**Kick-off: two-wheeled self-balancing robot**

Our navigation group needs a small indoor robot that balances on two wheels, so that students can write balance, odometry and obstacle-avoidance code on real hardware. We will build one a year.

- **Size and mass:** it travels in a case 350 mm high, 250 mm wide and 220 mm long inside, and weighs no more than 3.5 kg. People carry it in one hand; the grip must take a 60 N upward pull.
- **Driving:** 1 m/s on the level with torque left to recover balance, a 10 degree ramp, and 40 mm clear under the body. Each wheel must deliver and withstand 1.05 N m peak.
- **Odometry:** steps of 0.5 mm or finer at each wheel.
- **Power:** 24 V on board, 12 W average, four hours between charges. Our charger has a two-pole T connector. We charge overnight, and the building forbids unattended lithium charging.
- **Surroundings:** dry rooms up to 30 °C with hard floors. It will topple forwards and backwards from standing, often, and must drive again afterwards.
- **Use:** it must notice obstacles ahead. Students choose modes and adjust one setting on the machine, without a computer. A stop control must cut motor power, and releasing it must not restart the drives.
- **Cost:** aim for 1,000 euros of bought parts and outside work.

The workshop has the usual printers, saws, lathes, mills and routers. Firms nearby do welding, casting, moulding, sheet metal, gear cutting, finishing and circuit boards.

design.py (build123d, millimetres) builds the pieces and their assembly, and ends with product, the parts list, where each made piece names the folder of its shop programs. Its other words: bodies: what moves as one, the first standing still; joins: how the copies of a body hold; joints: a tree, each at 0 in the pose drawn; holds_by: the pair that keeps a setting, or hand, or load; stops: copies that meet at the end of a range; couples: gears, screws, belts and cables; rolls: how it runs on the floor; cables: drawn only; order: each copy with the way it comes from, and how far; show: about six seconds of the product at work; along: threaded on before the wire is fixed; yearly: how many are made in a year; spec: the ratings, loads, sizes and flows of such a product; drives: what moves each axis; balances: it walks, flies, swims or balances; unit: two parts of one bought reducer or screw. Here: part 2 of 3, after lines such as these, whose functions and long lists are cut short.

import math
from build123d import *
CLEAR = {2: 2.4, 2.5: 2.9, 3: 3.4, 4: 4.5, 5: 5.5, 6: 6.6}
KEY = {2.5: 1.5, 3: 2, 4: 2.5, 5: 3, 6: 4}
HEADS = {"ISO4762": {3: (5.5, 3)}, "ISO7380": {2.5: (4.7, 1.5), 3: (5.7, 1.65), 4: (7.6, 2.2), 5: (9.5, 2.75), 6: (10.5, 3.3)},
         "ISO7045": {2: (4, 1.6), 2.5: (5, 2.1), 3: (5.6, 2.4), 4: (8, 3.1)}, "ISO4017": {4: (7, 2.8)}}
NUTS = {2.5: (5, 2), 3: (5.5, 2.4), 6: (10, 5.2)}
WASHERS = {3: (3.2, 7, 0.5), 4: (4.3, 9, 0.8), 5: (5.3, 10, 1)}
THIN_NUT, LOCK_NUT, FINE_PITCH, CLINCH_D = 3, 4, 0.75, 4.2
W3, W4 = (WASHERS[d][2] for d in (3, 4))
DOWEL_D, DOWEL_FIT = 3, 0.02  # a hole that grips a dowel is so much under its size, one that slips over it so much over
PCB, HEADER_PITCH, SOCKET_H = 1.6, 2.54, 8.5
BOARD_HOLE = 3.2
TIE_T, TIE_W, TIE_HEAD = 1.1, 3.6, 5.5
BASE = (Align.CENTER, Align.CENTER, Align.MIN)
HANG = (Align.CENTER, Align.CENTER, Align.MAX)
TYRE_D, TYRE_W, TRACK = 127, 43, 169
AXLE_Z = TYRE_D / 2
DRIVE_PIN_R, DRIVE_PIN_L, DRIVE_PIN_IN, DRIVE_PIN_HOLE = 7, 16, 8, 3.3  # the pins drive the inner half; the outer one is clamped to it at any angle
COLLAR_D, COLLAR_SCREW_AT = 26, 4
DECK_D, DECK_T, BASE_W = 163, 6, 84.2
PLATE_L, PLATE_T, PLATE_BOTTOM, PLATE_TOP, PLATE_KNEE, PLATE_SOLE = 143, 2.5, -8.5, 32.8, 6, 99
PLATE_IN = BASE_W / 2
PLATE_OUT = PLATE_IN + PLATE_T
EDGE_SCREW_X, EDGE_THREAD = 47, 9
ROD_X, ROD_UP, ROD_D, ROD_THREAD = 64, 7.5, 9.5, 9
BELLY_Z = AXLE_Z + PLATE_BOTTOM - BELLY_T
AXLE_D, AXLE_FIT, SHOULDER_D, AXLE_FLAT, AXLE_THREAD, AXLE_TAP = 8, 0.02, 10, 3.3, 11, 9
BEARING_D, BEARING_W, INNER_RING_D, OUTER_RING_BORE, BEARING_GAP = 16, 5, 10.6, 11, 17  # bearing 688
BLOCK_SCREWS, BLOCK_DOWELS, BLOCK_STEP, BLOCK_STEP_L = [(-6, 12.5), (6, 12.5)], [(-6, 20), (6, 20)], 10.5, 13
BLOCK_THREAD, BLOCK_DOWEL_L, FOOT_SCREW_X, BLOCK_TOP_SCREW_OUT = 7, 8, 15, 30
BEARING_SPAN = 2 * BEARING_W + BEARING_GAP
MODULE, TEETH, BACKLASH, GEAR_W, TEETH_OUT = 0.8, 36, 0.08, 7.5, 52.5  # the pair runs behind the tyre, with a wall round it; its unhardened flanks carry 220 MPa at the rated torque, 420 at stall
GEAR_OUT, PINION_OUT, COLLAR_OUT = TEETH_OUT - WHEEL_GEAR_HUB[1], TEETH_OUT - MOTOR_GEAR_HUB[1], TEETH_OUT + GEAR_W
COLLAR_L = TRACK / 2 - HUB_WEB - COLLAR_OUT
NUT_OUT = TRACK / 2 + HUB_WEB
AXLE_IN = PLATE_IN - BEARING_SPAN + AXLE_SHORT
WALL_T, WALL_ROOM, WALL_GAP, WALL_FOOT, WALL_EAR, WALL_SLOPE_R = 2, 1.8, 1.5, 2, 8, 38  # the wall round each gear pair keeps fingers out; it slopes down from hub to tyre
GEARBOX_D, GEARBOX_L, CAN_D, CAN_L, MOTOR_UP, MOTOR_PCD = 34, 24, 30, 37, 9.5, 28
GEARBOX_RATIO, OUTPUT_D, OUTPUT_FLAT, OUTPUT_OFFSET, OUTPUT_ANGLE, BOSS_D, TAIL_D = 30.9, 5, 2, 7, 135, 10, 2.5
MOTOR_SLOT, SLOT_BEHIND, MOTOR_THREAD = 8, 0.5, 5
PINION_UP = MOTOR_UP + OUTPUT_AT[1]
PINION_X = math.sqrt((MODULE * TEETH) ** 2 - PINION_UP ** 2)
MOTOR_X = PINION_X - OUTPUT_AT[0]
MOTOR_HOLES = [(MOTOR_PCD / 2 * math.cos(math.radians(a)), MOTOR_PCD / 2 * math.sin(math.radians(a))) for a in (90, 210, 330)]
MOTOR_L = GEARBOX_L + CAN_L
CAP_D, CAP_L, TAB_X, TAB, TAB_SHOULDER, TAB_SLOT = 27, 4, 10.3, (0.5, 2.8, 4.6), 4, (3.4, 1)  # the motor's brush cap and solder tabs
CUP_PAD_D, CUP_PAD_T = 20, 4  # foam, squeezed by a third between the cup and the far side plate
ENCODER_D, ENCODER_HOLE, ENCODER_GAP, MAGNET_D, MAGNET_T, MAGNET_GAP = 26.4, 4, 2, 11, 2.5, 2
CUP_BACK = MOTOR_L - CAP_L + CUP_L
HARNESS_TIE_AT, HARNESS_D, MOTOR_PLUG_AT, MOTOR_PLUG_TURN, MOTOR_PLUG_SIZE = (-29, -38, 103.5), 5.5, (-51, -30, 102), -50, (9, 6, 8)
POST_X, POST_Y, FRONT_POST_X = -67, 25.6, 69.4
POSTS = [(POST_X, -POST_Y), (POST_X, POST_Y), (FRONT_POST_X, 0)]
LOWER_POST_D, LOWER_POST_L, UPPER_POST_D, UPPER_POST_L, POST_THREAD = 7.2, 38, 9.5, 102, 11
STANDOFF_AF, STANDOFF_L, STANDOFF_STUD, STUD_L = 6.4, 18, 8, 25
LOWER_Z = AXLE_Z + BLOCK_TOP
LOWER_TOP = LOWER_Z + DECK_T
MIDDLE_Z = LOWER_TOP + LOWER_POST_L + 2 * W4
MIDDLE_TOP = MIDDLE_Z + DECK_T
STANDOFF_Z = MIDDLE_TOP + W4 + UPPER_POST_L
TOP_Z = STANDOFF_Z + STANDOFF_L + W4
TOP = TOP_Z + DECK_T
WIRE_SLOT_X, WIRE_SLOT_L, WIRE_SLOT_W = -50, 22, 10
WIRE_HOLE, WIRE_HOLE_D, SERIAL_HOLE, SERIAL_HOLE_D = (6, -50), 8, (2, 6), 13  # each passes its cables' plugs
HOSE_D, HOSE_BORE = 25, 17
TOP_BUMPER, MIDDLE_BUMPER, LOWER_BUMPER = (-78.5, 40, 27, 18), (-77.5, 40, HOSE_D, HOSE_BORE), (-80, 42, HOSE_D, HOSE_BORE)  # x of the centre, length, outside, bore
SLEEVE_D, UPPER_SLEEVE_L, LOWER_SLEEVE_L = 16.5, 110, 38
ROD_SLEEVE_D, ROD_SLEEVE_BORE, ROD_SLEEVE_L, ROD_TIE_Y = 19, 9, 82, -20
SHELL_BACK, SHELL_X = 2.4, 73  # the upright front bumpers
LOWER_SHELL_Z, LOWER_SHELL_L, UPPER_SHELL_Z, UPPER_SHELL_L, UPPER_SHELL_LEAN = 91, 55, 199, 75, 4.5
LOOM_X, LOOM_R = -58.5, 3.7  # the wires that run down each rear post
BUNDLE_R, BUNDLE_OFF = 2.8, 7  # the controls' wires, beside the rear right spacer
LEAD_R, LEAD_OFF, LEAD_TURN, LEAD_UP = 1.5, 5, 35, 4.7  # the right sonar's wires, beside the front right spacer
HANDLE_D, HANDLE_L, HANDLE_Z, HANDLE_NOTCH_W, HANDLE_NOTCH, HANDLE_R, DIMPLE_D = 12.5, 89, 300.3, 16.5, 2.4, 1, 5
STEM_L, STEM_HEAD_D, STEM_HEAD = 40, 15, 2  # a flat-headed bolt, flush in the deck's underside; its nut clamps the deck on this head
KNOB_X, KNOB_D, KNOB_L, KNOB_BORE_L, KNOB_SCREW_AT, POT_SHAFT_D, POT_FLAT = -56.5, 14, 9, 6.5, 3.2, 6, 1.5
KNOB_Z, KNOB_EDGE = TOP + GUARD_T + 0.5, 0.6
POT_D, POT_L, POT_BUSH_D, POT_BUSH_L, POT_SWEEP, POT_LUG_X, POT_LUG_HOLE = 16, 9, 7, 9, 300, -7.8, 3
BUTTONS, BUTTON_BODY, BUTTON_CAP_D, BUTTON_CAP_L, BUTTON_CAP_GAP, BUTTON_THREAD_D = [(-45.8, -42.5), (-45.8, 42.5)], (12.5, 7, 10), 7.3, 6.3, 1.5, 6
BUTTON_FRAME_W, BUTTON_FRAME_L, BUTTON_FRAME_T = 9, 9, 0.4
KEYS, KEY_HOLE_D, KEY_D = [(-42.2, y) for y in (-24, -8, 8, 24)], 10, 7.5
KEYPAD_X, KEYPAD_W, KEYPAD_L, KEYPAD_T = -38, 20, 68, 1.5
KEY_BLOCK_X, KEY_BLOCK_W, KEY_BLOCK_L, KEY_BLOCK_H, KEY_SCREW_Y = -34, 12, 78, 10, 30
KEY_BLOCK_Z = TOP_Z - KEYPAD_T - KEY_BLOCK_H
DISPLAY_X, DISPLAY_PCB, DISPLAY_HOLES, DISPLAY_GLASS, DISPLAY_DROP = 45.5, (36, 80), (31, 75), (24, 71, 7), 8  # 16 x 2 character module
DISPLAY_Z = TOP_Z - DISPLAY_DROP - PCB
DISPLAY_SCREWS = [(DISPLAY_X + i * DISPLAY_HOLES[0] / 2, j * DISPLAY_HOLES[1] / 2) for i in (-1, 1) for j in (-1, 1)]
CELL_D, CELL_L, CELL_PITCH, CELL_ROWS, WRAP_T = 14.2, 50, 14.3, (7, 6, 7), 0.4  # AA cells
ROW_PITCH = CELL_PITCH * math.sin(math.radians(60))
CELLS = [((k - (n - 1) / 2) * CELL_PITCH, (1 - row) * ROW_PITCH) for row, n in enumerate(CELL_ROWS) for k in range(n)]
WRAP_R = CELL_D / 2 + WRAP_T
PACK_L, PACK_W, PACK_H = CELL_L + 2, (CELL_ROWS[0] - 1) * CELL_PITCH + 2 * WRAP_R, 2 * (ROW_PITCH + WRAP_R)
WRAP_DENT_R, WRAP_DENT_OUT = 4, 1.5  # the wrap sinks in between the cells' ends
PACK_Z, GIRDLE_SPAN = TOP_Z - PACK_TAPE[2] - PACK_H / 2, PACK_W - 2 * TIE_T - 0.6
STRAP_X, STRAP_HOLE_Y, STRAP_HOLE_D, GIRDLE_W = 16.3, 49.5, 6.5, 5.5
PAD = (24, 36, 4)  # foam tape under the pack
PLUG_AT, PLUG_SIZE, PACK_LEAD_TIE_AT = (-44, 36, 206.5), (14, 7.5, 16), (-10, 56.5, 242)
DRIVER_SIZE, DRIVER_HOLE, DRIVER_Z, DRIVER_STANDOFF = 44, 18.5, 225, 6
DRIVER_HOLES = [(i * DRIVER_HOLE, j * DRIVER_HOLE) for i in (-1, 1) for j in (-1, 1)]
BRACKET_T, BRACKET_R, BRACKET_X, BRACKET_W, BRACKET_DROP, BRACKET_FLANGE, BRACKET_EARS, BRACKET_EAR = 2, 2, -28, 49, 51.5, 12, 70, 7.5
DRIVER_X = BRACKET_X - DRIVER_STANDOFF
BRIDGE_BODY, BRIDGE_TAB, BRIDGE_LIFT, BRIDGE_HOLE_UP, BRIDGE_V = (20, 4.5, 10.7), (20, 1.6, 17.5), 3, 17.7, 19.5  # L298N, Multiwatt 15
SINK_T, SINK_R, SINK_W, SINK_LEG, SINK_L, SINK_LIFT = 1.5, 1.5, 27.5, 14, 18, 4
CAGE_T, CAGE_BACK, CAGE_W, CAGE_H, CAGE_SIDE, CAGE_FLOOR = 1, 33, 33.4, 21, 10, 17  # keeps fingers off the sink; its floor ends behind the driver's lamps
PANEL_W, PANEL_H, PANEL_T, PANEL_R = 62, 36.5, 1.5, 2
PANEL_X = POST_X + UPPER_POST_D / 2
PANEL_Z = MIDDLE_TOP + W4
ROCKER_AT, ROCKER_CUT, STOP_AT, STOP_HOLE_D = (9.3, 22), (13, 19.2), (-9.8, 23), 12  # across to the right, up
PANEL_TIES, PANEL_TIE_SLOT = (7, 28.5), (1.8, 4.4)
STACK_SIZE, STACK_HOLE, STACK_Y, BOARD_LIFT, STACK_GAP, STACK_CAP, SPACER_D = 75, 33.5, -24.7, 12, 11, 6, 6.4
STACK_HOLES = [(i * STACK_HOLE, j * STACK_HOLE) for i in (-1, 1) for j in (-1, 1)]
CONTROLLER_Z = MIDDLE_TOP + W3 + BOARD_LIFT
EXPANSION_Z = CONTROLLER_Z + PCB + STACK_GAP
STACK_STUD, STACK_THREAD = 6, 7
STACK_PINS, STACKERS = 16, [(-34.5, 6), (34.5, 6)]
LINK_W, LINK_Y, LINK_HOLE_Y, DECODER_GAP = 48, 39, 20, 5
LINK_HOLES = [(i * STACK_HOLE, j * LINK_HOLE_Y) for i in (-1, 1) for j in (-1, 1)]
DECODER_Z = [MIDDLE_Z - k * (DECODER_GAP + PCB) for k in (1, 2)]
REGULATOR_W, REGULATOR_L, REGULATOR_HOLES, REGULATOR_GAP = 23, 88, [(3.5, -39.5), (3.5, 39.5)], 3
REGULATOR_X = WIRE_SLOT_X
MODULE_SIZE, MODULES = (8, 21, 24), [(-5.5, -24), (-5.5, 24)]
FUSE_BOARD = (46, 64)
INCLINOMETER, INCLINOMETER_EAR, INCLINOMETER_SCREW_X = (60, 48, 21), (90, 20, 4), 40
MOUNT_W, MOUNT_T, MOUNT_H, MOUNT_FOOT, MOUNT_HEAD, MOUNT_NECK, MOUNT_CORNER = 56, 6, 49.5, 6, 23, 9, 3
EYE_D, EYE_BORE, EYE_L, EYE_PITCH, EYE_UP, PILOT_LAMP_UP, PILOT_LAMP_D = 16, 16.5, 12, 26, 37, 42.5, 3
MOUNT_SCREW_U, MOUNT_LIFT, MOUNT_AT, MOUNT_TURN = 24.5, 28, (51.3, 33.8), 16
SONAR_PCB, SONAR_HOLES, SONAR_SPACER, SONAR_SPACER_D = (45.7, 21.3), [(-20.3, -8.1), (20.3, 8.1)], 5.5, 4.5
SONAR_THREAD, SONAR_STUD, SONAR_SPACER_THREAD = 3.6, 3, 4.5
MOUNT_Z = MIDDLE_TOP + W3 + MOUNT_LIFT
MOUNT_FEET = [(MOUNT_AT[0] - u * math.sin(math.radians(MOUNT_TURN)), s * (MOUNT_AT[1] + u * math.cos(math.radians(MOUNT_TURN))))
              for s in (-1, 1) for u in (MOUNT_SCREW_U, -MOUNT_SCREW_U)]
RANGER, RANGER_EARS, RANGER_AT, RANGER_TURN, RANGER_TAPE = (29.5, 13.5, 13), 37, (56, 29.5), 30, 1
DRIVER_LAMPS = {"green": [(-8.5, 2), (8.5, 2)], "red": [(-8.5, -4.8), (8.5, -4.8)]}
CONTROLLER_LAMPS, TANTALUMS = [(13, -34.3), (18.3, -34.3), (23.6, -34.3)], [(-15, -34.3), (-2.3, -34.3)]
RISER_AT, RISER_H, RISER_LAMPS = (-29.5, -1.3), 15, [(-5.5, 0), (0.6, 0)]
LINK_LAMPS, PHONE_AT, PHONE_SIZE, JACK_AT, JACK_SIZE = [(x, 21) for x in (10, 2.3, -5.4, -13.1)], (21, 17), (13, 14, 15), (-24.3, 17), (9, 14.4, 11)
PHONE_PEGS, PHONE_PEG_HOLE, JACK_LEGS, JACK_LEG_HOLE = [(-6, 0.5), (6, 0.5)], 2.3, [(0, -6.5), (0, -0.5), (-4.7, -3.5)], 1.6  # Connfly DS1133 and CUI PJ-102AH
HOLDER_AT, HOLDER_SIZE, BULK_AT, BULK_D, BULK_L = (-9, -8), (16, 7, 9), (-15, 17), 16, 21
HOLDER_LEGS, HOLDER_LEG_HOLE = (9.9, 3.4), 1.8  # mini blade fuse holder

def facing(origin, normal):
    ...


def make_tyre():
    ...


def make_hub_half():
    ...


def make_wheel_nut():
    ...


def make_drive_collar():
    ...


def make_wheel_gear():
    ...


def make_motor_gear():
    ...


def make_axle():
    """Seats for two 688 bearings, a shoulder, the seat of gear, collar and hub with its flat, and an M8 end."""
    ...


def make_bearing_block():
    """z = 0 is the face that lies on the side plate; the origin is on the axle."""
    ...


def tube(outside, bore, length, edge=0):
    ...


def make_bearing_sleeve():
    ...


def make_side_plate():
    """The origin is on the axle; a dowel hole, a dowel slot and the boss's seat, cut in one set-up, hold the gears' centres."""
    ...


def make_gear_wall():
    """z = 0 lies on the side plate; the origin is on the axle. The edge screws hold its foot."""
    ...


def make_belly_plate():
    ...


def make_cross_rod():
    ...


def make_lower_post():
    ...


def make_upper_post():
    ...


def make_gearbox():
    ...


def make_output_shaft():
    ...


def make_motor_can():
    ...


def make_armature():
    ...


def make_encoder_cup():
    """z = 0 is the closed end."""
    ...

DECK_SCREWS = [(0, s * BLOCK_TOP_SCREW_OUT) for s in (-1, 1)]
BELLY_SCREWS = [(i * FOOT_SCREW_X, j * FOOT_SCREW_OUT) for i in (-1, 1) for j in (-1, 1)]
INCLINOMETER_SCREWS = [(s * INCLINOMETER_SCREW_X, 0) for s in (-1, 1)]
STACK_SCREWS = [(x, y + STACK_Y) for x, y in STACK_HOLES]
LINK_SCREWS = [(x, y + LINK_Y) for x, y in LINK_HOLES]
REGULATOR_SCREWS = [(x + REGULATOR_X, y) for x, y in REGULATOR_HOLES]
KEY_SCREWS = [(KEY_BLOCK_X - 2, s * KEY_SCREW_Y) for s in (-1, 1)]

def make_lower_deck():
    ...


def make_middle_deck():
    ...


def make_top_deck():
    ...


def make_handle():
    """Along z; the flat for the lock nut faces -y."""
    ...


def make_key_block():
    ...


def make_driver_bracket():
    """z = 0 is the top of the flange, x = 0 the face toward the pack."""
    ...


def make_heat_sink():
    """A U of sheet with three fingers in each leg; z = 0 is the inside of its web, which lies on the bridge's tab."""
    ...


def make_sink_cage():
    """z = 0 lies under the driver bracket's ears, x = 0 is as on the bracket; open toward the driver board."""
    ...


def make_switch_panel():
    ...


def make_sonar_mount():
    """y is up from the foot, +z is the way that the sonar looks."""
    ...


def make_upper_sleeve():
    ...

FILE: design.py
def make_lower_sleeve():
    return tube(SLEEVE_D, LOWER_POST_D, LOWER_SLEEVE_L)


def make_rod_sleeve():
    return tube(ROD_SLEEVE_D, ROD_SLEEVE_BORE, ROD_SLEEVE_L)


# ================================================================ circuit boards, bare
def bare_board(length, width, holes=(), slot=None):
    with BuildPart() as board:
        with BuildSketch():
            Rectangle(length, width)
            if holes:
                with Locations(*holes):
                    Circle(BOARD_HOLE / 2, mode=Mode.SUBTRACT)
            if slot:
                SlotOverall(*slot, rotation=90, mode=Mode.SUBTRACT)
        extrude(amount=PCB)
    return board.part


def make_controller_board():
    return bare_board(STACK_SIZE, STACK_SIZE, STACK_HOLES)


def make_expansion_board():
    return bare_board(STACK_SIZE, STACK_SIZE, STACK_HOLES)


def make_link_board():
    with BuildPart() as board:
        add(bare_board(STACK_SIZE, LINK_W, LINK_HOLES))
        for place, legs, d in ((PHONE_AT, PHONE_PEGS, PHONE_PEG_HOLE), (JACK_AT, JACK_LEGS, JACK_LEG_HOLE)):
            with Locations(place), Locations(*legs):
                Hole(d / 2)
    return board.part


def make_decoder_board():
    return bare_board(STACK_SIZE, LINK_W, LINK_HOLES)


def make_driver_board():
    return bare_board(DRIVER_SIZE, DRIVER_SIZE, DRIVER_HOLES)


def make_regulator_board():
    return bare_board(REGULATOR_W, REGULATOR_L, REGULATOR_HOLES, (WIRE_SLOT_L, WIRE_SLOT_W))


def make_fuse_board():
    with BuildPart() as board:
        add(bare_board(*FUSE_BOARD))
        with Locations(HOLDER_AT), GridLocations(*HOLDER_LEGS, 2, 2):
            Hole(HOLDER_LEG_HOLE / 2)
    return board.part


def make_encoder_board():
    with BuildPart() as board:
        with BuildSketch():
            Circle(ENCODER_D / 2)
            Circle(ENCODER_HOLE / 2, mode=Mode.SUBTRACT)
            with GridLocations(2 * TAB_X, 0, 2, 1):
                SlotOverall(*TAB_SLOT, rotation=90, mode=Mode.SUBTRACT)  # plated, for the motor's tabs
        extrude(amount=PCB)
    return board.part


# ================================================================ bought parts
def screw(standard, d, length):
    across, high = HEADS[standard][d]
    with BuildPart() as bolt:
        Cylinder(d / 2, length, align=HANG)
        chamfer(bolt.edges().sort_by(Axis.Z)[0], 0.12 * d)
        if standard == "ISO4017":
            with BuildSketch():
                RegularPolygon(across / 2, 6, major_radius=False)
            extrude(amount=high)
            return bolt.part
        if standard == "ISO4762":
            Cylinder(across / 2, high, align=BASE)
            chamfer(bolt.edges().sort_by(Axis.Z)[-1], 0.25)
        else:
            rim, crown = (0.15 * high, 0.21 * across) if standard == "ISO7380" else (0.45 * high, 0.3 * across)
            with BuildSketch(Plane.XZ):
                with BuildLine():
                    Polyline((crown, high), (0, high), (0, 0), (across / 2, 0), (across / 2, rim))
                    RadiusArc((across / 2, rim), (crown, high), -0.55 * across)
                make_face()
            revolve(axis=Axis.Z)
        with BuildSketch(Plane.XY.offset(high)):
            if standard == "ISO7045":
                Rectangle(0.5 * across, 0.11 * across)
                Rectangle(0.11 * across, 0.5 * across)
            else:
                RegularPolygon((2.5 if standard == "ISO4762" else KEY[d]) / 2, 6, major_radius=False)
        extrude(amount=-0.55 * high, mode=Mode.SUBTRACT)
    return bolt.part


def washer_screw(standard, d, length):
    """A screw with a captive washer; z = 0 is the washer's underside."""
    bore, outside, thick = WASHERS[d]
    with BuildPart() as bolt:
        Cylinder(outside / 2, thick, align=BASE)
        with Locations((0, 0, thick)):
            add(screw(standard, d, length))
    return bolt.part


def make_handle_stem():
    """z = 0 is the head's bearing face; the shank points to -z."""
    with BuildPart() as bolt:
        Cylinder(3, STEM_L, align=HANG)
        chamfer(bolt.edges().sort_by(Axis.Z)[0], 0.6)
        Cylinder(STEM_HEAD_D / 2, STEM_HEAD, align=BASE)
        chamfer(bolt.edges().sort_by(Axis.Z)[-1], 0.6)
        with BuildSketch(Plane.XY.offset(STEM_HEAD)):
            RegularPolygon(KEY[6] / 2, 6, major_radius=False)
        extrude(amount=-3, mode=Mode.SUBTRACT)
    return bolt.part


def stud_spacer(outside, length, d, stud, depth):
    """A round standoff on z = 0, with a stud below and a thread in its top."""
    with BuildPart() as standoff:
        Cylinder(outside / 2, length, align=BASE)
        Cylinder(d / 2, stud, align=HANG)
        with Locations((0, 0, length)):
            Cylinder(d / 2, depth, align=HANG, mode=Mode.SUBTRACT)
    return standoff.part


def set_screw(d, length):
    with BuildPart() as grub:
        Cylinder(d / 2, length, align=HANG)
        chamfer(grub.edges().sort_by(Axis.Z)[0], 0.12 * d)
        with BuildSketch():
            RegularPolygon(d / 4, 6, major_radius=False)
        extrude(amount=-0.4 * length, mode=Mode.SUBTRACT)
    return grub.part


def hexagon(across, high, bore):
    """A nut or a standoff, on z = 0."""
    with BuildPart() as nut:
        Cylinder(across * 0.58, high, align=BASE)
        chamfer(nut.edges().filter_by(GeomType.CIRCLE), across * 0.05, across * 0.05)
        with BuildSketch():
            RegularPolygon(across / 2, 6, major_radius=False)
        extrude(amount=high, mode=Mode.INTERSECT)
        if bore:
            Hole(bore / 2)
    return nut.part


def make_lock_nut():
    across, high = NUTS[3]
    with BuildPart() as nut:
        add(hexagon(across, high, 0))
        Cylinder(across / 2 - 0.15, LOCK_NUT, align=BASE)
        chamfer(nut.edges().sort_by(Axis.Z)[-1], 0.4)
        Hole(1.5)
    return nut.part


def pin(d, length, align=BASE, edge=None):
    with BuildPart() as rod:
        Cylinder(d / 2, length, align=align)
        if edge != 0:
            chamfer(rod.edges().filter_by(GeomType.CIRCLE), edge or 0.1 * d)
    return rod.part


def brick(length, width, high, corner=0):
    with BuildPart() as block:
        Box(length, width, high, align=BASE)
        if corner:
            fillet(block.edges().filter_by(Axis.Z), corner)
    return block.part


def make_post_standoff():
    with BuildPart() as standoff:
        add(hexagon(STANDOFF_AF, STANDOFF_L, 0))
        Cylinder(2, STANDOFF_STUD, align=HANG)
        with Locations((0, 0, STANDOFF_L)):
            Cylinder(2, POST_THREAD, align=HANG, mode=Mode.SUBTRACT)
    return standoff.part


def lamp(d):
    high = {3: 5.3, 5: 8.6}[d]
    with BuildPart() as led:
        Cylinder(d / 2, high, align=BASE)
        fillet(led.edges().sort_by(Axis.Z)[-1], d / 2 - 0.1)
        Cylinder(d / 2 + 0.4, 1, align=BASE)
    return led.part


def make_tantalum():
    with BuildPart() as bead:
        Cylinder(2.3, 6.5, align=BASE)
        fillet(bead.edges().sort_by(Axis.Z)[-1], 2.2)
    return bead.part


def make_lamp_riser():
    with BuildPart() as riser:
        Box(HEADER_PITCH, 3 * HEADER_PITCH, RISER_H - PCB, align=BASE)
        with Locations((-2.5, 0, RISER_H)):
            Box(14, 10, PCB, align=HANG)
    return riser.part


def make_stack_socket():
    with BuildPart() as socket:
        Box(HEADER_PITCH, STACK_PINS * HEADER_PITCH, SOCKET_H, align=BASE)
        with Locations((0, 0, SOCKET_H)), GridLocations(0, HEADER_PITCH, 1, STACK_PINS):
            Box(0.7, 0.7, 6.5, align=HANG, mode=Mode.SUBTRACT)
    return socket.part


def make_stack_header():
    with BuildPart() as header:
        Box(HEADER_PITCH, STACK_PINS * HEADER_PITCH, STACK_GAP - SOCKET_H, align=BASE)
        with GridLocations(0, HEADER_PITCH, 1, STACK_PINS):
            Box(0.64, 0.64, 6, align=HANG)
    return header.part


def make_bridge():
    """Stands on the board; y = 0 is the back of its tab."""
    back = (Align.CENTER, Align.MAX, Align.MIN)
    with BuildPart() as chip:
        with Locations((0, 0, BRIDGE_LIFT)):
            Box(*BRIDGE_BODY, align=back)
            Box(*BRIDGE_TAB, align=back)
        with Locations((0, -BRIDGE_BODY[1], 0)):
            with GridLocations(HEADER_PITCH, 0, 7, 1):
                Box(0.7, 0.5, BRIDGE_LIFT + 1, align=(Align.CENTER, Align.MIN, Align.MIN))
            with Locations((0, 0.5, BRIDGE_LIFT)), GridLocations(HEADER_PITCH, 0, 8, 1):
                Box(0.7, 5.6, 0.5, align=back)
            with Locations((0, -4.6, 0)), GridLocations(HEADER_PITCH, 0, 8, 1):
                Box(0.7, 0.5, BRIDGE_LIFT, align=back)
        with Locations(facing((0, 0, BRIDGE_HOLE_UP), (0, 1, 0))):
            Hole(1.85)
    return chip.part


def make_phone_socket():
    """RJ11; the mouth faces +y."""
    with BuildPart() as socket:
        Box(*PHONE_SIZE, align=BASE)
        with Locations((0, PHONE_SIZE[1] / 2, 3)):
            Box(9.8, 20, 6.7, align=BASE, mode=Mode.SUBTRACT)
            Box(4, 20, 9.5, align=BASE, mode=Mode.SUBTRACT)
        with Locations(*PHONE_PEGS):
            Cylinder(PHONE_PEG_HOLE / 2 - 0.05, 3, align=HANG)
    return socket.part


def make_phone_plug():
    with BuildPart() as plug:
        Box(9.8, 14, 6.7, align=(Align.CENTER, Align.MIN, Align.MIN))
        with Locations((0, 4, 6.7)):
            Box(3.2, 11, 2, align=(Align.CENTER, Align.MIN, Align.MIN))  # latch
    return plug.part


def make_power_jack():
    """5.5 x 2.1; the mouth faces +y."""
    with BuildPart() as jack:
        Box(*JACK_SIZE, align=BASE)
        with Locations(facing((0, JACK_SIZE[1] / 2, 6.5), (0, 1, 0))):
            Hole(2.75, 9)
        with Locations(*JACK_LEGS):
            Box(1, 1, 6)
    return jack.part


def make_power_plug():
    """Angled; the barrel points to -z and the tail to +x."""
    with BuildPart() as plug:
        Cylinder(4.5, 11, align=BASE)
        fillet(plug.edges().sort_by(Axis.Z)[-1], 3)
        Cylinder(2.75, 9, align=HANG)
        with Locations(facing((0, 0, 6), (1, 0, 0))):
            Cone(4, 2.2, 18, align=BASE)
    return plug.part


def make_fuse_holder():
    with BuildPart() as holder:
        Box(*HOLDER_SIZE, align=BASE)
        with Locations((0, 0, HOLDER_SIZE[2])):
            Box(11, 0.76, 7.5, align=HANG, mode=Mode.SUBTRACT)  # its clips press on the 0.8 blades
    return holder.part


def make_fuse():
    with BuildPart() as fuse:
        Box(11, 3.8, 8.8, align=BASE)
        Box(11, 0.8, 7.5, align=HANG)
    return fuse.part


def make_cells():
    """Twenty AA cells along x, joined in series by nickel strips on their ends."""
    chain = [c for row in range(3) for c in sorted([c for c in CELLS if abs(c[1] - (1 - row) * ROW_PITCH) < 0.1], reverse=row == 1)]
    with BuildPart() as cells:
        with BuildSketch(Plane.YZ), Locations(*CELLS):
            Circle(CELL_D / 2)
        extrude(amount=CELL_L / 2, both=True)
        for k, (a, b) in enumerate(zip(chain, chain[1:])):
            with BuildSketch(Plane.YZ.offset(CELL_L / 2 if k % 2 else -CELL_L / 2)):
                SlotCenterPoint((Vector(a) + Vector(b)) / 2, b, 6)
            extrude(amount=0.2 if k % 2 else -0.2)
    return cells.part


def make_pack_wrap():
    """Shrink sleeve: it spans the cells, and is open over the outermost four."""
    def round_the_cells(r, sag):
        with BuildSketch(mode=Mode.PRIVATE) as outline:
            with Locations(*CELLS):
                Circle(r)
            Rectangle(PACK_W - 2 * WRAP_R, 2 * (ROW_PITCH + r - sag))
        return outline.sketch
    with BuildPart() as wrap:
        with BuildSketch(Plane.YZ):
            add(round_the_cells(WRAP_R, 0))
            Rectangle(GIRDLE_SPAN, 2 * ROW_PITCH)
        extrude(amount=PACK_L / 2, both=True)
        with BuildSketch(Plane.XZ):
            RectangleRounded(PACK_L + 0.2, PACK_H + 0.2, 1.5)
        extrude(amount=PACK_W, both=True, mode=Mode.INTERSECT)
        with BuildSketch(Plane.YZ):
            add(round_the_cells(CELL_D / 2, 2.5))
        extrude(amount=CELL_L / 2 + 0.2, both=True, mode=Mode.SUBTRACT)
        with Locations(*[(0, 0, s * (PACK_H / 2 + WRAP_DENT_OUT)) for s in (-1, 1)]), GridLocations(PACK_L + 2 * WRAP_DENT_OUT, CELL_PITCH, 2, CELL_ROWS[0] - 1):
            Sphere(WRAP_DENT_R, mode=Mode.SUBTRACT)
        for side in (-1, 1):
            with BuildSketch(Plane.XZ.offset(side * (PACK_W / 2 - WRAP_R))), GridLocations(0, 2 * ROW_PITCH, 1, 2):
                RectangleRounded(CELL_L - 4, CELL_D - 1, 5.5)
            extrude(amount=side * CELL_D, mode=Mode.SUBTRACT)
    return wrap.part


def make_battery_plug():
    """Two-pole T plug and its socket, mated."""
    with BuildPart() as plug:
        Box(*PLUG_SIZE)
        chamfer(plug.edges().filter_by(Axis.Z), 0.6)
        with GridLocations(7, 0, 2, 1):
            Box(3.5, 1, PLUG_SIZE[2] + 6)
    return plug.part


def make_motor_plug():
    """Two-pole plug and socket in a motor's lead, mated; the wires run along x."""
    length, width, high = MOTOR_PLUG_SIZE
    with BuildPart() as plug:
        Box(length, width - 1.5, high - 1.5)
        with Locations((length / 2, 0)):
            Box(3, width, high, align=(Align.MAX, Align.CENTER, Align.CENTER))
    return plug.part


def make_display():
    with BuildPart() as display:
        Box(*DISPLAY_PCB, PCB, align=BASE)
        with GridLocations(*DISPLAY_HOLES, 2, 2):
            Hole(CLEAR[2.5] / 2)
        with Locations((0, 0, PCB)):
            Box(*DISPLAY_GLASS, align=BASE)
        with Locations((0, 0, PCB + DISPLAY_GLASS[2])):
            Box(15, 64, 0.5, align=HANG, mode=Mode.SUBTRACT)
        with Locations((-3, 8, 0)):
            Box(19, 42, 3, align=HANG)  # I2C backpack
        with Locations((12, 22, 0)):
            Box(5, 4 * HEADER_PITCH, SOCKET_H, align=HANG)
    return display.part


def make_keypad():
    """z = 0 lies on the deck's underside."""
    with BuildPart() as pad:
        Box(KEYPAD_W, KEYPAD_L, KEYPAD_T, align=HANG)
        with Locations(*[(x - KEYPAD_X, y) for x, y in KEY_SCREWS]):
            Hole(CLEAR[3] / 2)
        with Locations(*[(x - KEYPAD_X, y) for x, y in KEYS]):
            Cylinder(KEY_HOLE_D / 2 - 0.2, DECK_T - 0.3, align=BASE)
            Cylinder(KEY_D / 2, DECK_T, align=BASE, mode=Mode.SUBTRACT)
        with Locations((-7.5, -24, -KEYPAD_T)):
            Box(HEADER_PITCH, 5 * HEADER_PITCH, 5, align=HANG)
    return pad.part


def make_push_button():
    """z = 0 is the top of its body."""
    with BuildPart() as button:
        Box(*BUTTON_BODY, align=HANG)
        Box(BUTTON_FRAME_W, BUTTON_BODY[1], BUTTON_FRAME_T, align=HANG, mode=Mode.SUBTRACT)
        Cylinder(BUTTON_THREAD_D / 2, BUTTON_FRAME_T, align=HANG)
        Cylinder(BUTTON_THREAD_D / 2, THIN_NUT + DECK_T - 0.5, align=BASE)
        Cylinder(1.5, THIN_NUT + DECK_T + BUTTON_CAP_GAP + 4, align=BASE)
        with Locations((0, 0, -BUTTON_BODY[2])), GridLocations(4.7, 0, 3, 1):
            Box(0.8, 2, 4, align=HANG)
    return button.part


def make_button_frame():
    """The steel saddle over the push button's body."""
    with BuildPart() as frame:
        Box(BUTTON_FRAME_W, BUTTON_BODY[1] + 2 * BUTTON_FRAME_T, BUTTON_FRAME_L, align=HANG)
        with Locations((0, 0, -BUTTON_FRAME_T)):
            Box(*BUTTON_BODY, align=HANG, mode=Mode.SUBTRACT)
        Hole(BUTTON_THREAD_D / 2)
    return frame.part


def make_button_cap():
    with BuildPart() as cap:
        Cylinder(BUTTON_CAP_D / 2, BUTTON_CAP_L, align=BASE)
        fillet(cap.edges().sort_by(Axis.Z)[-1], 0.6)
        Cylinder(2.95 / 2, 4, align=BASE, mode=Mode.SUBTRACT)  # tight on the 3 mm plunger
    return cap.part


def sector(radius, start, sweep):
    with BuildSketch(mode=Mode.PRIVATE) as slice_:
        with BuildLine():
            arc = CenterArc((0, 0), radius, start, sweep)
            Polyline(arc @ 1, (0, 0), arc @ 0)
        make_face()
    return slice_.sketch


def make_potentiometer():
    """z = 0 lies on the deck's underside; a rib inside stops the wiper."""
    with BuildPart() as pot:
        Cylinder(POT_D / 2, POT_L, align=HANG)
        Cylinder(POT_BUSH_D / 2, POT_BUSH_L, align=BASE)
        with Locations((POT_LUG_X, 0, 0)):
            Box(1.2, 2.5, 4)  # the lug that keeps it from turning
        with BuildSketch(Plane.XY.offset(-2)):
            add(sector(POT_D / 2 - 1.5, -POT_SWEEP / 2 - 10, POT_SWEEP + 20))
            Circle(POT_SHAFT_D / 2)
        extrude(amount=-4, mode=Mode.SUBTRACT)
        with Locations((0, 0, -2)):
            Cylinder(POT_SHAFT_D / 2, POT_BUSH_L + 2, align=BASE, mode=Mode.SUBTRACT)
        with Locations((0, -POT_D / 2, 1.5 - POT_L)), GridLocations(4, 0, 3, 1):
            Box(1.5, 6, 0.5)
    return pot.part


def make_potentiometer_shaft():
    with BuildPart() as shaft:
        with BuildSketch(Plane.XY.offset(-2.05)):
            add(sector(POT_D / 2 - 1.7, -10, 20))
        extrude(amount=-3.9)
        with Locations((0, 0, -5.95)):
            Cylinder(POT_SHAFT_D / 2 - 0.02, KNOB_Z + KNOB_BORE_L - TOP_Z + 5.95, align=BASE)
        with Locations((POT_FLAT, 0, KNOB_Z - TOP_Z)):
            Box(POT_SHAFT_D, POT_SHAFT_D, KNOB_L, align=(Align.MIN, Align.CENTER, Align.MIN), mode=Mode.SUBTRACT)
    return shaft.part


def make_rocker():
    with BuildPart() as rocker:
        Box(21, 15, 2, align=BASE)
        Box(19, 12.7, 11, align=HANG)
        with BuildSketch(Plane.XZ):
            Polygon((-8.3, 2), (8.3, 2), (8.3, 5.1), (0, 3.4), (-8.3, 3), align=None)
        extrude(amount=5, both=True)
        with Locations((0, 0, -11)), GridLocations(7, 0, 2, 1):
            Box(0.8, 4.8, 6.1, align=HANG)
    return rocker.part


def make_stop_button():
    with BuildPart() as button:
        Cylinder(6.9, 1.5, align=BASE)
        chamfer(button.edges().sort_by(Axis.Z)[-1], 0.9)
        Cylinder(STOP_HOLE_D / 2, 13, align=HANG)
        with Locations((0, 0, -13)), GridLocations(0, 5, 1, 2):
            Box(2.8, 0.5, 4, align=HANG)
    return button.part


def make_sonar_board():
    """z = 0 is the side that carries the transducers."""
    with BuildPart() as sonar:
        Box(*SONAR_PCB, PCB, align=HANG)
        with Locations(*SONAR_HOLES):
            Hole(CLEAR[2] / 2)
        with Locations((0, 0, -PCB)):
            with Locations((-12, 3), (12, -1), (0, 4)):
                Box(9, 4, 1.5, align=HANG)
            with Locations((0, -SONAR_PCB[1] / 2)):
                Box(3 * HEADER_PITCH, 9, HEADER_PITCH, align=HANG)
    return sonar.part


def make_transducer():
    with BuildPart() as can:
        Cylinder(EYE_D / 2, EYE_L, align=BASE)
        chamfer(can.edges().sort_by(Axis.Z)[-1], 0.4)
        with Locations((0, 0, EYE_L)):
            Cylinder(EYE_D / 2 - 1.7, 1, align=HANG, mode=Mode.SUBTRACT)
    return can.part


def make_ranger():
    """Sharp infrared ranger; y = 0 is its back, and it looks toward -y."""
    length, deep, high = RANGER
    front = (Align.CENTER, Align.MAX, Align.MIN)
    with BuildPart() as ranger:
        Box(length, deep / 2, high, align=front)
        with Locations((0, 0, 2)):
            Box(length, deep, 8.4, align=front)
        with BuildSketch(Plane.XZ), Locations((0, high / 2)):
            SlotCenterToCenter(RANGER_EARS, 7.5)
            with GridLocations(RANGER_EARS, 0, 2, 1):
                Circle(BOARD_HOLE / 2, mode=Mode.SUBTRACT)
        extrude(amount=1.5)
        with BuildSketch(Plane.XZ.offset(deep)):
            with Locations((10, 6.2)):
                Circle(3)
            with Locations((-6, 6.2)):
                Rectangle(14, 6)
        extrude(amount=-1.5, mode=Mode.SUBTRACT)
    return ranger.part


def make_inclinometer():
    with BuildPart() as case:
        Box(*INCLINOMETER, align=BASE)
        fillet(case.edges().filter_by(Axis.Z), 3)
        Box(*INCLINOMETER_EAR, align=BASE)
        with Locations(*INCLINOMETER_SCREWS):
            Hole(CLEAR[3] / 2)
        with Locations((*SERIAL_HOLE, INCLINOMETER[2])):
            Cylinder(4, 5, align=BASE)  # cable gland
    return case.part


# ---------------------------------------------------------------- cable ties, as drawn tight
def cable_tie(loop, heads, width=TIE_W):
    """A band round the face loop, centred on z = 0; heads: x, y on the band and the angle that each stands out at."""
    with BuildPart() as tie:
        with BuildSketch():
            add(loop)
            offset(amount=TIE_T)
            add(loop, mode=Mode.SUBTRACT)
        extrude(amount=width / 2, both=True)
        with Locations(*[Pos(x, y) * Rot(0, 0, a) * Pos(0.4 + TIE_HEAD * 0.4, 0) for x, y, a in heads]):
            add(Pos(0, 0, -width / 2 - 1) * brick(TIE_HEAD * 0.8, TIE_HEAD, width + 2, 1))
    return tie.part


def round_loop(d):
    with BuildSketch(mode=Mode.PRIVATE) as loop:
        Circle(d / 2)
    return loop.sketch


def two_round_loop(r1, r2, apart):
    """Round a circle at the origin and another on +x."""
    c = (r1 - r2) / apart
    s = math.sqrt(1 - c * c)
    with BuildSketch(mode=Mode.PRIVATE) as loop:
        with BuildLine():
            ThreePointArc((r1 * c, r1 * s), (-r1, 0), (r1 * c, -r1 * s))
            Line((r1 * c, -r1 * s), (apart + r2 * c, -r2 * s))
            ThreePointArc((apart + r2 * c, -r2 * s), (apart + r2, 0), (apart + r2 * c, r2 * s))
            Line((apart + r2 * c, r2 * s), (r1 * c, r1 * s))
        make_face()
    return loop.sketch


def box_loop(length, width, r):
    with BuildSketch(mode=Mode.PRIVATE) as loop:
        RectangleRounded(length, width, r)
    return loop.sketch


def bumper_tie(d):
    return cable_tie(round_loop(d), [(0, -d / 2, -90)])


def make_rod_tie():
    return cable_tie(round_loop(ROD_SLEEVE_D), [(-ROD_SLEEVE_D / 2, 0, 180)])


def make_loom_tie():
    apart = LOOM_X - POST_X
    return cable_tie(two_round_loop(UPPER_POST_D / 2, LOOM_R, apart), [(apart, -LOOM_R - 0.1, -85)])


def make_panel_tie():
    r, reach = UPPER_POST_D / 2, UPPER_POST_D / 2 + PANEL_T
    edge = PANEL_W / 2 - POST_Y
    with BuildSketch(mode=Mode.PRIVATE) as loop:
        with BuildLine():
            ThreePointArc((0, r), (-r, 0), (0, -r))
            Polyline((0, -r), (r, -edge), (reach, -edge), (reach, r), (0, r))
        make_face()
    return cable_tie(loop.sketch, [(reach - 1, -edge, -90)])


def shell_tie(z):
    """Round the front post's sleeve and the bumper, whose centre lies further forward as it leans."""
    r, big = SLEEVE_D / 2, HOSE_D / 2
    apart = SHELL_X - FRONT_POST_X + max(z - UPPER_SHELL_Z, 0) * math.tan(math.radians(UPPER_SHELL_LEAN))
    tip = Vector(apart - SHELL_BACK, math.sqrt(big ** 2 - SHELL_BACK ** 2))
    touch = math.atan2(tip.Y, tip.X) + math.acos(r / tip.length)
    x, y = r * math.cos(touch), r * math.sin(touch)
    with BuildSketch(mode=Mode.PRIVATE) as loop:
        with BuildLine():
            ThreePointArc((x, y), (-r, 0), (x, -y))
            Line((x, -y), (tip.X, -tip.Y))
            ThreePointArc((tip.X, -tip.Y), (apart + big, 0), (tip.X, tip.Y))
            Line((tip.X, tip.Y), (x, y))
        make_face()
    return cable_tie(loop.sketch, [(x, -y, -math.degrees(touch)) if z > UPPER_SHELL_Z else (-r, 0, 180)])


def make_pack_strap():
    """Two long ties end to end, over the deck and under the pack; x is the robot's y, y is up from the pack's middle."""
    half, top = PACK_W / 2, TOP - PACK_Z
    with BuildSketch(mode=Mode.PRIVATE) as loop:
        with BuildLine():
            FilletPolyline((0, -PACK_H / 2), (half, -PACK_H / 2), (half, 0), radius=WRAP_R)
            FilletPolyline((half, 0), (half, top), (-half, top), (-half, 0), radius=3)
            FilletPolyline((-half, 0), (-half, -PACK_H / 2), (0, -PACK_H / 2), radius=WRAP_R)
        make_face()
    return cable_tie(loop.sketch, [(WRAP_R * 0.15 - half, -ROW_PITCH - WRAP_R / 2, -150), (half, 10, 0)])


def make_pack_girdle():
    half = GIRDLE_SPAN / 2
    return cable_tie(box_loop(PACK_L, GIRDLE_SPAN, 0.1), [(3 - PACK_L / 2, -half, -90), (PACK_L / 2, half - 4, 0)], GIRDLE_W)


def make_harness_tie():
    return cable_tie(round_loop(HARNESS_D), [(0, HARNESS_D / 2, 90)], 2.5)


def make_bundle_tie():
    return cable_tie(two_round_loop(SPACER_D / 2, BUNDLE_R, BUNDLE_OFF), [(BUNDLE_OFF + BUNDLE_R, 0, 0)], 2.5)


def make_lead_tie():
    head = Vector(SPACER_D / 2, 0).rotate(Axis.Z, 180 - LEAD_TURN)
    return cable_tie(two_round_loop(SPACER_D / 2, LEAD_R, LEAD_OFF), [(head.X, head.Y, 180 - LEAD_TURN)], 2.5)


# ================================================================ places
FLIP, OVER = Rot(0, 180, 0), Rot(180, 0, 0)
SIDES = {"right": -1, "left": 1}
# The left drive is the right one turned half round: x along the base, y up, z out along the axle.
DRIVES = [Rot(0, 0, a) * Location(Plane((0, 0, AXLE_Z), (1, 0, 0), (0, -1, 0))) for a in (0, 180)]
MOTORS = [d * Pos(MOTOR_X, MOTOR_UP, PLATE_IN) for d in DRIVES]
MESH_TURN = (2 * math.degrees(math.atan2(PINION_UP, PINION_X)) + 180 / TEETH) % (360 / TEETH)
PINIONS = [d * Pos(PINION_X, PINION_UP) * Rot(0, 0, MESH_TURN) for d in DRIVES]
ENCODERS = [m * Pos(0, 0, -MOTOR_L - ENCODER_GAP) * FLIP for m in MOTORS]
RADIAL = Rot(-90, 0, 0)
BEARINGS_OUT = (PLATE_IN - BEARING_SPAN, PLATE_IN - BEARING_W)
CONTROLLER, EXPANSION, LINK = Pos(0, STACK_Y, CONTROLLER_Z), Pos(0, STACK_Y, EXPANSION_Z), Pos(0, LINK_Y, CONTROLLER_Z)
DECODERS = [Pos(0, LINK_Y, z) for z in DECODER_Z]
REGULATOR = Pos(REGULATOR_X, 0, MIDDLE_Z - REGULATOR_GAP) * OVER
FUSE = Pos(1.5, 0, PACK_Z - PACK_H / 2 - PAD[2]) * OVER
DRIVER = Location(Plane((DRIVER_X, 0, DRIVER_Z), (0, -1, 0), (-1, 0, 0)))
SINK = DRIVER * Location(Plane((0, BRIDGE_V, PCB + SINK_LIFT), (-1, 0, 0), (0, 1, 0)))
SINK_SCREW = SINK * Pos(0, BRIDGE_HOLE_UP - SINK_LIFT)
BULK = FUSE * Pos(BULK_AT[0], BULK_AT[1] - BULK_L / 2, PCB + BULK_D / 2) * RADIAL
PANEL = Location(Plane((PANEL_X + PANEL_T, 0, PANEL_Z), (0, -1, 0), (-1, 0, 0)))
ROCKER, STOP = PANEL * Pos(*ROCKER_AT, PANEL_T) * Rot(0, 0, 90), PANEL * Pos(*STOP_AT, PANEL_T)

MOUNTS = [Pos(MOUNT_AT[0], s * MOUNT_AT[1], MOUNT_Z) * Rot(0, 0, s * MOUNT_TURN) * Location(Plane.YZ) for s in SIDES.values()]
SONARS = [m * Pos(0, EYE_UP, -MOUNT_T / 2 - SONAR_SPACER) for m in MOUNTS]
EYES = [s * Pos(i * EYE_PITCH / 2, 0) for s in SONARS for i in (-1, 1)]
RANGERS = [Pos(RANGER_AT[0], s * RANGER_AT[1], MIDDLE_TOP + RANGER_TAPE) * Rot(0, 0, 90 + s * RANGER_TURN) for s in SIDES.values()]
RANGER_PLUGS = [r * Pos(0, -RANGER[1] / 4, RANGER[2]) for r in RANGERS]
RISER = EXPANSION * Pos(*RISER_AT, PCB)
PHONE_PLUG = LINK * Pos(PHONE_AT[0], PHONE_AT[1] - 3, PCB + 3)
POWER_PLUG = LINK * Pos(JACK_AT[0], JACK_AT[1] + JACK_SIZE[1] / 2, PCB + 6.5) * RADIAL * Rot(0, 0, 35)
BUTTON_PLACES = [Pos(x, y, TOP_Z - THIN_NUT) for x, y in BUTTONS]
POT, KEYPAD, DISPLAY, BATTERY_PLUG = Pos(KNOB_X, 0, TOP_Z), Pos(KEYPAD_X, 0, TOP_Z), Pos(DISPLAY_X, 0, DISPLAY_Z), Pos(PLUG_AT)
CROSSWISE = Rot(90, 0, 0)
MOTOR_PLUGS = [Pos(MOTOR_PLUG_AT[0], s * MOTOR_PLUG_AT[1], MOTOR_PLUG_AT[2]) * Rot(0, 0, s * MOTOR_PLUG_TURN) for s in SIDES.values()]
HARNESS_TIES = [(HARNESS_TIE_AT[0], s * HARNESS_TIE_AT[1], HARNESS_TIE_AT[2]) for s in SIDES.values()]
REAR_BUMPERS = [Pos(TOP_BUMPER[0], 0, TOP), Pos(MIDDLE_BUMPER[0], 0, MIDDLE_Z + DECK_T / 2), Pos(LOWER_BUMPER[0], 0, LOWER_Z + DECK_T / 2)]
ROD = Pos(ROD_X, 0, AXLE_Z + ROD_UP)
BUNDLE = (STACK_SCREWS[0][0] - BUNDLE_OFF, STACK_SCREWS[0][1], EXPANSION_Z - STACK_GAP / 2)
LEAD_TIE = Pos(*STACK_SCREWS[2], EXPANSION_Z + PCB + LEAD_UP) * Rot(0, 0, LEAD_TURN)


def at(places, z):
    return [Pos(x, y, z) for x, y in places]


def both(out, spots=((0, 0),)):
    """The same places on the right drive and on the left."""
    return [d * Pos(x, y, out) for d in DRIVES for x, y in spots]


if __name__ == "__main__":
    washer3, washer4 = (tube(outside, bore, thick) for bore, outside, thick in (WASHERS[3], WASHERS[4]))
    nut25, nut3, nut6 = (hexagon(*NUTS[d], d) for d in NUTS)
    spacer = lambda length: tube(SPACER_D, BOARD_HOLE, length)
    pieces = {name: make() for name, make in dict(
        tyre=make_tyre, hub=make_hub_half, wheel_nut=make_wheel_nut, collar=make_drive_collar, wheel_gear=make_wheel_gear, motor_gear=make_motor_gear,
        axle=make_axle, block=make_bearing_block, plate=make_side_plate, mount=make_sonar_mount, lock_nut=make_lock_nut, loom_tie=make_loom_tie).items()}
    motor_screws = [(MOTOR_X + u, MOTOR_UP + v) for u, v in MOTOR_HOLES]
    assembly = Compound(children=[
        Pos(0, 0, LOWER_Z) * make_lower_deck(),  # Lower deck-1
        *[p * pieces["plate"] for p in both(PLATE_IN)],  # Side plate
        *[p * pieces["block"] for p in both(PLATE_IN)],  # Bearing block
        *[p * tube(BEARING_D, OUTER_RING_BORE, BEARING_W) for d in DRIVES for p in [d * Pos(0, 0, z) for z in BEARINGS_OUT]],  # Bearing outer ring
        *[p * tube(INNER_RING_D, AXLE_D, BEARING_W) for d in DRIVES for p in [d * Pos(0, 0, z) for z in BEARINGS_OUT]],  # Bearing inner ring
        *[p * make_bearing_sleeve() for p in both(BEARINGS_OUT[0] + BEARING_W)],  # Bearing sleeve
        *[p * pin(DOWEL_D, BLOCK_DOWEL_L) for p in both(PLATE_OUT - BLOCK_DOWEL_L, BLOCK_DOWELS)],  # Block dowel
        *[p * screw("ISO7380", 3, 8) for p in both(PLATE_OUT, BLOCK_SCREWS)],  # Block screw
        *[p * pieces["axle"] for p in both(AXLE_IN)],  # Axle
        *[p * FLIP * washer_screw("ISO7380", 5, 8) for p in both(BEARINGS_OUT[0])],  # Axle screw
        *[p * make_gearbox() for p in MOTORS],  # Gearbox
        *[p * make_motor_can() for p in MOTORS],  # Motor stator
        *[p * make_armature() for p in MOTORS],  # Motor armature
        *[p * Pos(0, 0, -MOTOR_THREAD - 16.6) * tube(5, TAIL_D - 0.01, 10) for p in MOTORS],  # Gearbox pinion
        *[p * Pos(0, 0, PLATE_IN) * make_output_shaft() for p in PINIONS],  # Gearbox shaft
        *[p * make_encoder_board() for p in ENCODERS],  # Encoder board
        *[p * Pos(0, 0, PCB + MAGNET_GAP) * tube(MAGNET_D, TAIL_D - 0.04, MAGNET_T) for p in ENCODERS],  # Encoder magnet
        *[p * Pos(0, 0, -CUP_BACK) * make_encoder_cup() for p in MOTORS],  # Encoder cup
        *[p * pin(CUP_PAD_D, CUP_PAD_T, HANG, 0) for p in both(PLATE_IN, [(-MOTOR_X, MOTOR_UP)])],  # Cup pad
        *[p * washer_screw("ISO4762", 3, 8) for p in both(PLATE_OUT, motor_screws)],  # Motor screw
        *[p * pieces["wheel_gear"] for p in both(GEAR_OUT)],  # Wheel gear
        *[p * Pos(0, AXLE_FLAT + 4) * RADIAL * set_screw(3, 4) for p in both((GEAR_OUT + TEETH_OUT) / 2)],  # Wheel gear screw
        *[p * Pos(0, 0, PINION_OUT) * pieces["motor_gear"] for p in PINIONS],  # Motor gear
        *[p * Pos(0, OUTPUT_FLAT + 5, (PINION_OUT + TEETH_OUT) / 2) * RADIAL * set_screw(4, 5) for p in PINIONS],  # Motor gear screw
        *[p * pieces["collar"] for p in both(COLLAR_OUT)],  # Drive collar
        *[p * Pos(0, AXLE_FLAT + 8) * RADIAL * set_screw(4, 8) for p in both(COLLAR_OUT + COLLAR_SCREW_AT)],  # Collar screw
        *[p * pin(DOWEL_D, DRIVE_PIN_L) for p in both(COLLAR_OUT + COLLAR_L - DRIVE_PIN_IN, [(-DRIVE_PIN_R, 0), (DRIVE_PIN_R, 0)])],  # Drive pin
        *[p * turn * pieces["hub"] for p in both(TRACK / 2) for turn in (FLIP, Rot())],  # Hub half
        *[p * pieces["tyre"] for p in both(TRACK / 2)],  # Tyre
        *[p * Rot(0, 0, 25) * pieces["wheel_nut"] for p in both(NUT_OUT)],  # Wheel nut
        *[p * make_gear_wall() for p in both(PLATE_OUT)],  # Gear wall
        *[p * washer_screw("ISO4762", 3, 12) for p in both(PLATE_OUT + WALL_FOOT, [(s * EDGE_SCREW_X, PLATE_TOP - DECK_T / 2) for s in (-1, 1)])],  # Edge screw
        *[p * washer_screw("ISO7380", 3, 12) for p in at(DECK_SCREWS, LOWER_TOP)],  # Deck screw
        Pos(0, 0, BELLY_Z) * make_belly_plate(),  # Belly plate-1
        *[p * OVER * washer_screw("ISO7380", 3, 8) for p in at(BELLY_SCREWS, BELLY_Z)],  # Belly screw
        ROD * Pos(0, PLATE_IN) * CROSSWISE * make_cross_rod(),  # Cross rod-1
        ROD * Pos(0, ROD_SLEEVE_L / 2) * CROSSWISE * make_rod_sleeve(),  # Rod sleeve-1
        ROD * Pos(0, ROD_TIE_Y) * CROSSWISE * make_rod_tie(),  # Rod tie-1
        *[ROD * facing((0, s * PLATE_OUT, 0), (0, s, 0)) * screw("ISO4762", 3, 10) for s in SIDES.values()],  # Rod screw
        Pos(0, 0, LOWER_TOP) * make_inclinometer(),  # Inclinometer-1
        *[p * screw("ISO7045", 3, 10) for p in at(INCLINOMETER_SCREWS, LOWER_TOP + INCLINOMETER_EAR[2])],  # Inclinometer screw

        *[p * washer4 for z in (LOWER_TOP, MIDDLE_Z - W4, MIDDLE_TOP, TOP_Z - W4) for p in at(POSTS, z)],  # Post washer
        *[p * OVER * washer_screw("ISO7045", 4, 16) for p in at(POSTS, LOWER_Z)],  # Foot screw
        *[p * make_lower_post() for p in at(POSTS, LOWER_TOP + W4)],  # Lower post
        *[p * pin(4, STUD_L, HANG) for p in at(POSTS, MIDDLE_Z + (DECK_T + STUD_L) / 2)],  # Post stud
        *[p * make_upper_post() for p in at(POSTS, MIDDLE_TOP + W4)],  # Upper post
        *[p * make_post_standoff() for p in at(POSTS, STANDOFF_Z)],  # Post standoff
        Pos(FRONT_POST_X, 0, LOWER_TOP + W4) * make_lower_sleeve(),  # Lower sleeve-1
        Pos(FRONT_POST_X, 0, MIDDLE_TOP + W4) * make_upper_sleeve(),  # Upper sleeve-1

        Pos(0, 0, MIDDLE_Z) * make_middle_deck(),  # Middle deck-1
        *[p * washer3 for p in at(STACK_SCREWS + LINK_SCREWS + MOUNT_FEET, MIDDLE_TOP)],  # Deck washer
        *[p * OVER * washer_screw("ISO7380", 3, 12) for p in at(STACK_SCREWS + MOUNT_FEET, MIDDLE_Z)],  # Standoff screw
        *[p * tube(SPACER_D, 3, BOARD_LIFT) for p in at(STACK_SCREWS, MIDDLE_TOP + W3)],  # Stack standoff
        *[p * spacer(BOARD_LIFT) for p in at(LINK_SCREWS, MIDDLE_TOP + W3)],  # Board spacer
        CONTROLLER * make_controller_board(),  # Controller board-1
        *[CONTROLLER * p * make_stack_socket() for p in at(STACKERS, PCB)],  # Stack socket
        CONTROLLER * Pos(*CONTROLLER_LAMPS[0], PCB) * lamp(3),  # Small red lamp-1
        CONTROLLER * Pos(*CONTROLLER_LAMPS[1], PCB) * lamp(3),  # Small yellow lamp-1
        CONTROLLER * Pos(*CONTROLLER_LAMPS[2], PCB) * lamp(3),  # Small green lamp-1
        *[CONTROLLER * p * make_tantalum() for p in at(TANTALUMS, PCB)],  # Tantalum capacitor
        *[p * stud_spacer(SPACER_D, STACK_GAP, 3, STACK_STUD, STACK_THREAD) for p in at(STACK_SCREWS, CONTROLLER_Z + PCB)],  # Stack spacer
        EXPANSION * make_expansion_board(),  # Expansion board-1
        *[CONTROLLER * p * make_stack_header() for p in at(STACKERS, PCB + SOCKET_H)],  # Stack header
        RISER * make_lamp_riser(),  # Lamp riser-1
        RISER * Pos(*RISER_LAMPS[0], RISER_H) * lamp(5),  # Yellow lamp-1
        RISER * Pos(*RISER_LAMPS[1], RISER_H) * lamp(5),  # Blue lamp-1
        *[p * spacer(STACK_CAP) for p in at(STACK_SCREWS, EXPANSION_Z + PCB)],  # Top spacer
        *[p * screw("ISO4762", 3, 12) for p in at(STACK_SCREWS, EXPANSION_Z + PCB + STACK_CAP)],  # Stack screw
        LINK * make_link_board(),  # Link board-1
        *[LINK * p * lamp(3) for p in at(LINK_LAMPS, PCB)],  # Small red lamp
        LINK * Pos(*PHONE_AT, PCB) * make_phone_socket(),  # Serial socket-1
        PHONE_PLUG * make_phone_plug(),  # Serial plug-1
        LINK * Pos(*JACK_AT, PCB) * make_power_jack(),  # Power jack-1
        POWER_PLUG * make_power_plug(),  # Power plug-1
        *[p * spacer(DECODER_GAP) for z in DECODER_Z for p in at(LINK_SCREWS, z + PCB)],  # Decoder spacer
        *[p * make_decoder_board() for p in DECODERS],  # Decoder board
        *[p * screw("ISO7045", 3, 40) for p in at(LINK_SCREWS, CONTROLLER_Z + PCB)],  # Link screw
        *[p * nut3 for p in at(LINK_SCREWS, DECODER_Z[1] - NUTS[3][1])],  # Link nut
        REGULATOR * make_regulator_board(),  # Regulator board-1
        REGULATOR * Pos(*MODULES[1], PCB) * brick(*MODULE_SIZE, 1),  # Logic regulator-1
        REGULATOR * Pos(*MODULES[0], PCB) * brick(*MODULE_SIZE, 1),  # Sensor regulator-1
        *[p * spacer(REGULATOR_GAP) for p in at(REGULATOR_SCREWS, MIDDLE_Z - REGULATOR_GAP)],  # Regulator spacer
        *[p * screw("ISO7045", 3, 16) for p in at(REGULATOR_SCREWS, MIDDLE_TOP)],  # Regulator screw
        *[p * OVER * pieces["lock_nut"] for p in at(REGULATOR_SCREWS, MIDDLE_Z - REGULATOR_GAP - PCB)],  # Regulator nut
        *[p * hexagon(5.5, MOUNT_LIFT, 3) for p in at(MOUNT_FEET, MIDDLE_TOP + W3)],  # Sonar standoff
        *[p * pieces["mount"] for p in MOUNTS],  # Sonar mount
        *[p * screw("ISO7380", 3, 12) for p in at(MOUNT_FEET, MOUNT_Z + MOUNT_FOOT)],  # Mount screw
        *[p * make_sonar_board() for p in SONARS],  # Sonar
        *[p * make_transducer() for p in EYES],  # Sonar transducer
        *[p * Pos(0, 0, EYE_L - 1) * pin(EYE_D - 3.4, 0.5, edge=0) for p in EYES],  # Sonar mesh
        *[s * p * FLIP * stud_spacer(SONAR_SPACER_D, SONAR_SPACER, 2, SONAR_STUD, SONAR_SPACER_THREAD) for s in SONARS for p in at(SONAR_HOLES, SONAR_SPACER)],  # Sonar spacer
        *[s * p * FLIP * screw("ISO7045", 2, 5) for s in SONARS for p in at(SONAR_HOLES, -PCB)],  # Sonar screw
        *[p * Pos(0, -RANGER[1] / 4, -RANGER_TAPE) * brick(RANGER[0], RANGER[1] / 2, RANGER_TAPE) for p in RANGERS],  # Ranger tape
        *[p * make_ranger() for p in RANGERS],  # Infrared ranger
        *[p * brick(10, 5, 7, 0.5) for p in RANGER_PLUGS],  # Ranger plug
        PANEL * make_switch_panel(),  # Switch panel-1
        ROCKER * make_rocker(),  # Main switch-1
        STOP * make_stop_button(),  # Stop button-1
        STOP * Pos(0, 0, -PANEL_T - 2) * hexagon(14, 2, STOP_HOLE_D),  # Stop button nut-1
        *[Pos(x, y, PANEL_Z + v) * turn * make_panel_tie() for (x, y), turn in zip(POSTS, (Rot(), OVER)) for v in PANEL_TIES],  # Panel tie

        Pos(0, 0, TOP_Z) * make_top_deck(),  # Top deck-1
        Pos(0, 0, TOP_Z + STEM_HEAD) * OVER * make_handle_stem(),  # Handle stem-1
        *[Pos(0, 0, z) * nut6 for z in (TOP, HANDLE_Z - HANDLE_D / 2 + HANDLE_NOTCH - NUTS[6][1])],  # Handle nut
        Pos(0, 0, HANDLE_Z) * CROSSWISE * make_handle(),  # Handle-1
        KEYPAD * make_keypad(),  # Keypad-1
        *[p * pin(KEY_D, DECK_T - 0.3, edge=0.3) for p in at(KEYS, TOP_Z)],  # Key
        Pos(KEY_BLOCK_X, 0, KEY_BLOCK_Z) * make_key_block(),  # Key block-1
        Pos(BRACKET_X, 0, KEY_BLOCK_Z) * make_driver_bracket(),  # Driver bracket-1
        *[p * screw("ISO7380", 3, 25) for p in at(KEY_SCREWS, TOP)],  # Key screw
        Pos(BRACKET_X, 0, KEY_BLOCK_Z - BRACKET_T) * make_sink_cage(),  # Sink cage-1
        *[p * OVER * pieces["lock_nut"] for p in at(KEY_SCREWS, KEY_BLOCK_Z - BRACKET_T - CAGE_T)],  # Key nut
        DRIVER * make_driver_board(),  # Driver board-1
        DRIVER * Pos(0, BRIDGE_V, PCB) * make_bridge(),  # Motor bridge-1
        *[DRIVER * p * lamp(5) for p in at(DRIVER_LAMPS["green"], PCB)],  # Green lamp
        *[DRIVER * p * lamp(5) for p in at(DRIVER_LAMPS["red"], PCB)],  # Red lamp
        SINK * make_heat_sink(),  # Heat sink-1
        SINK_SCREW * Pos(0, 0, SINK_T) * screw("ISO7045", 3, 6),  # Sink screw-1
        SINK_SCREW * Pos(0, 0, -BRIDGE_TAB[1] - NUTS[3][1]) * nut3,  # Sink nut-1
        *[DRIVER * p * tube(CLINCH_D, 3, DRIVER_STANDOFF) for p in at(DRIVER_HOLES, -DRIVER_STANDOFF)],  # Driver standoff
        *[DRIVER * p * screw("ISO7380", 3, 6) for p in at(DRIVER_HOLES, PCB)],  # Driver screw
        DISPLAY * make_display(),  # Display-1
        *[p * tube(5.5, CLEAR[2.5], DISPLAY_DROP) for p in at(DISPLAY_SCREWS, DISPLAY_Z + PCB)],  # Display spacer
        *[p * screw("ISO7380", 2.5, 20) for p in at(DISPLAY_SCREWS, TOP)],  # Display screw
        *[p * nut25 for p in at(DISPLAY_SCREWS, DISPLAY_Z - NUTS[2.5][1])],  # Display nut
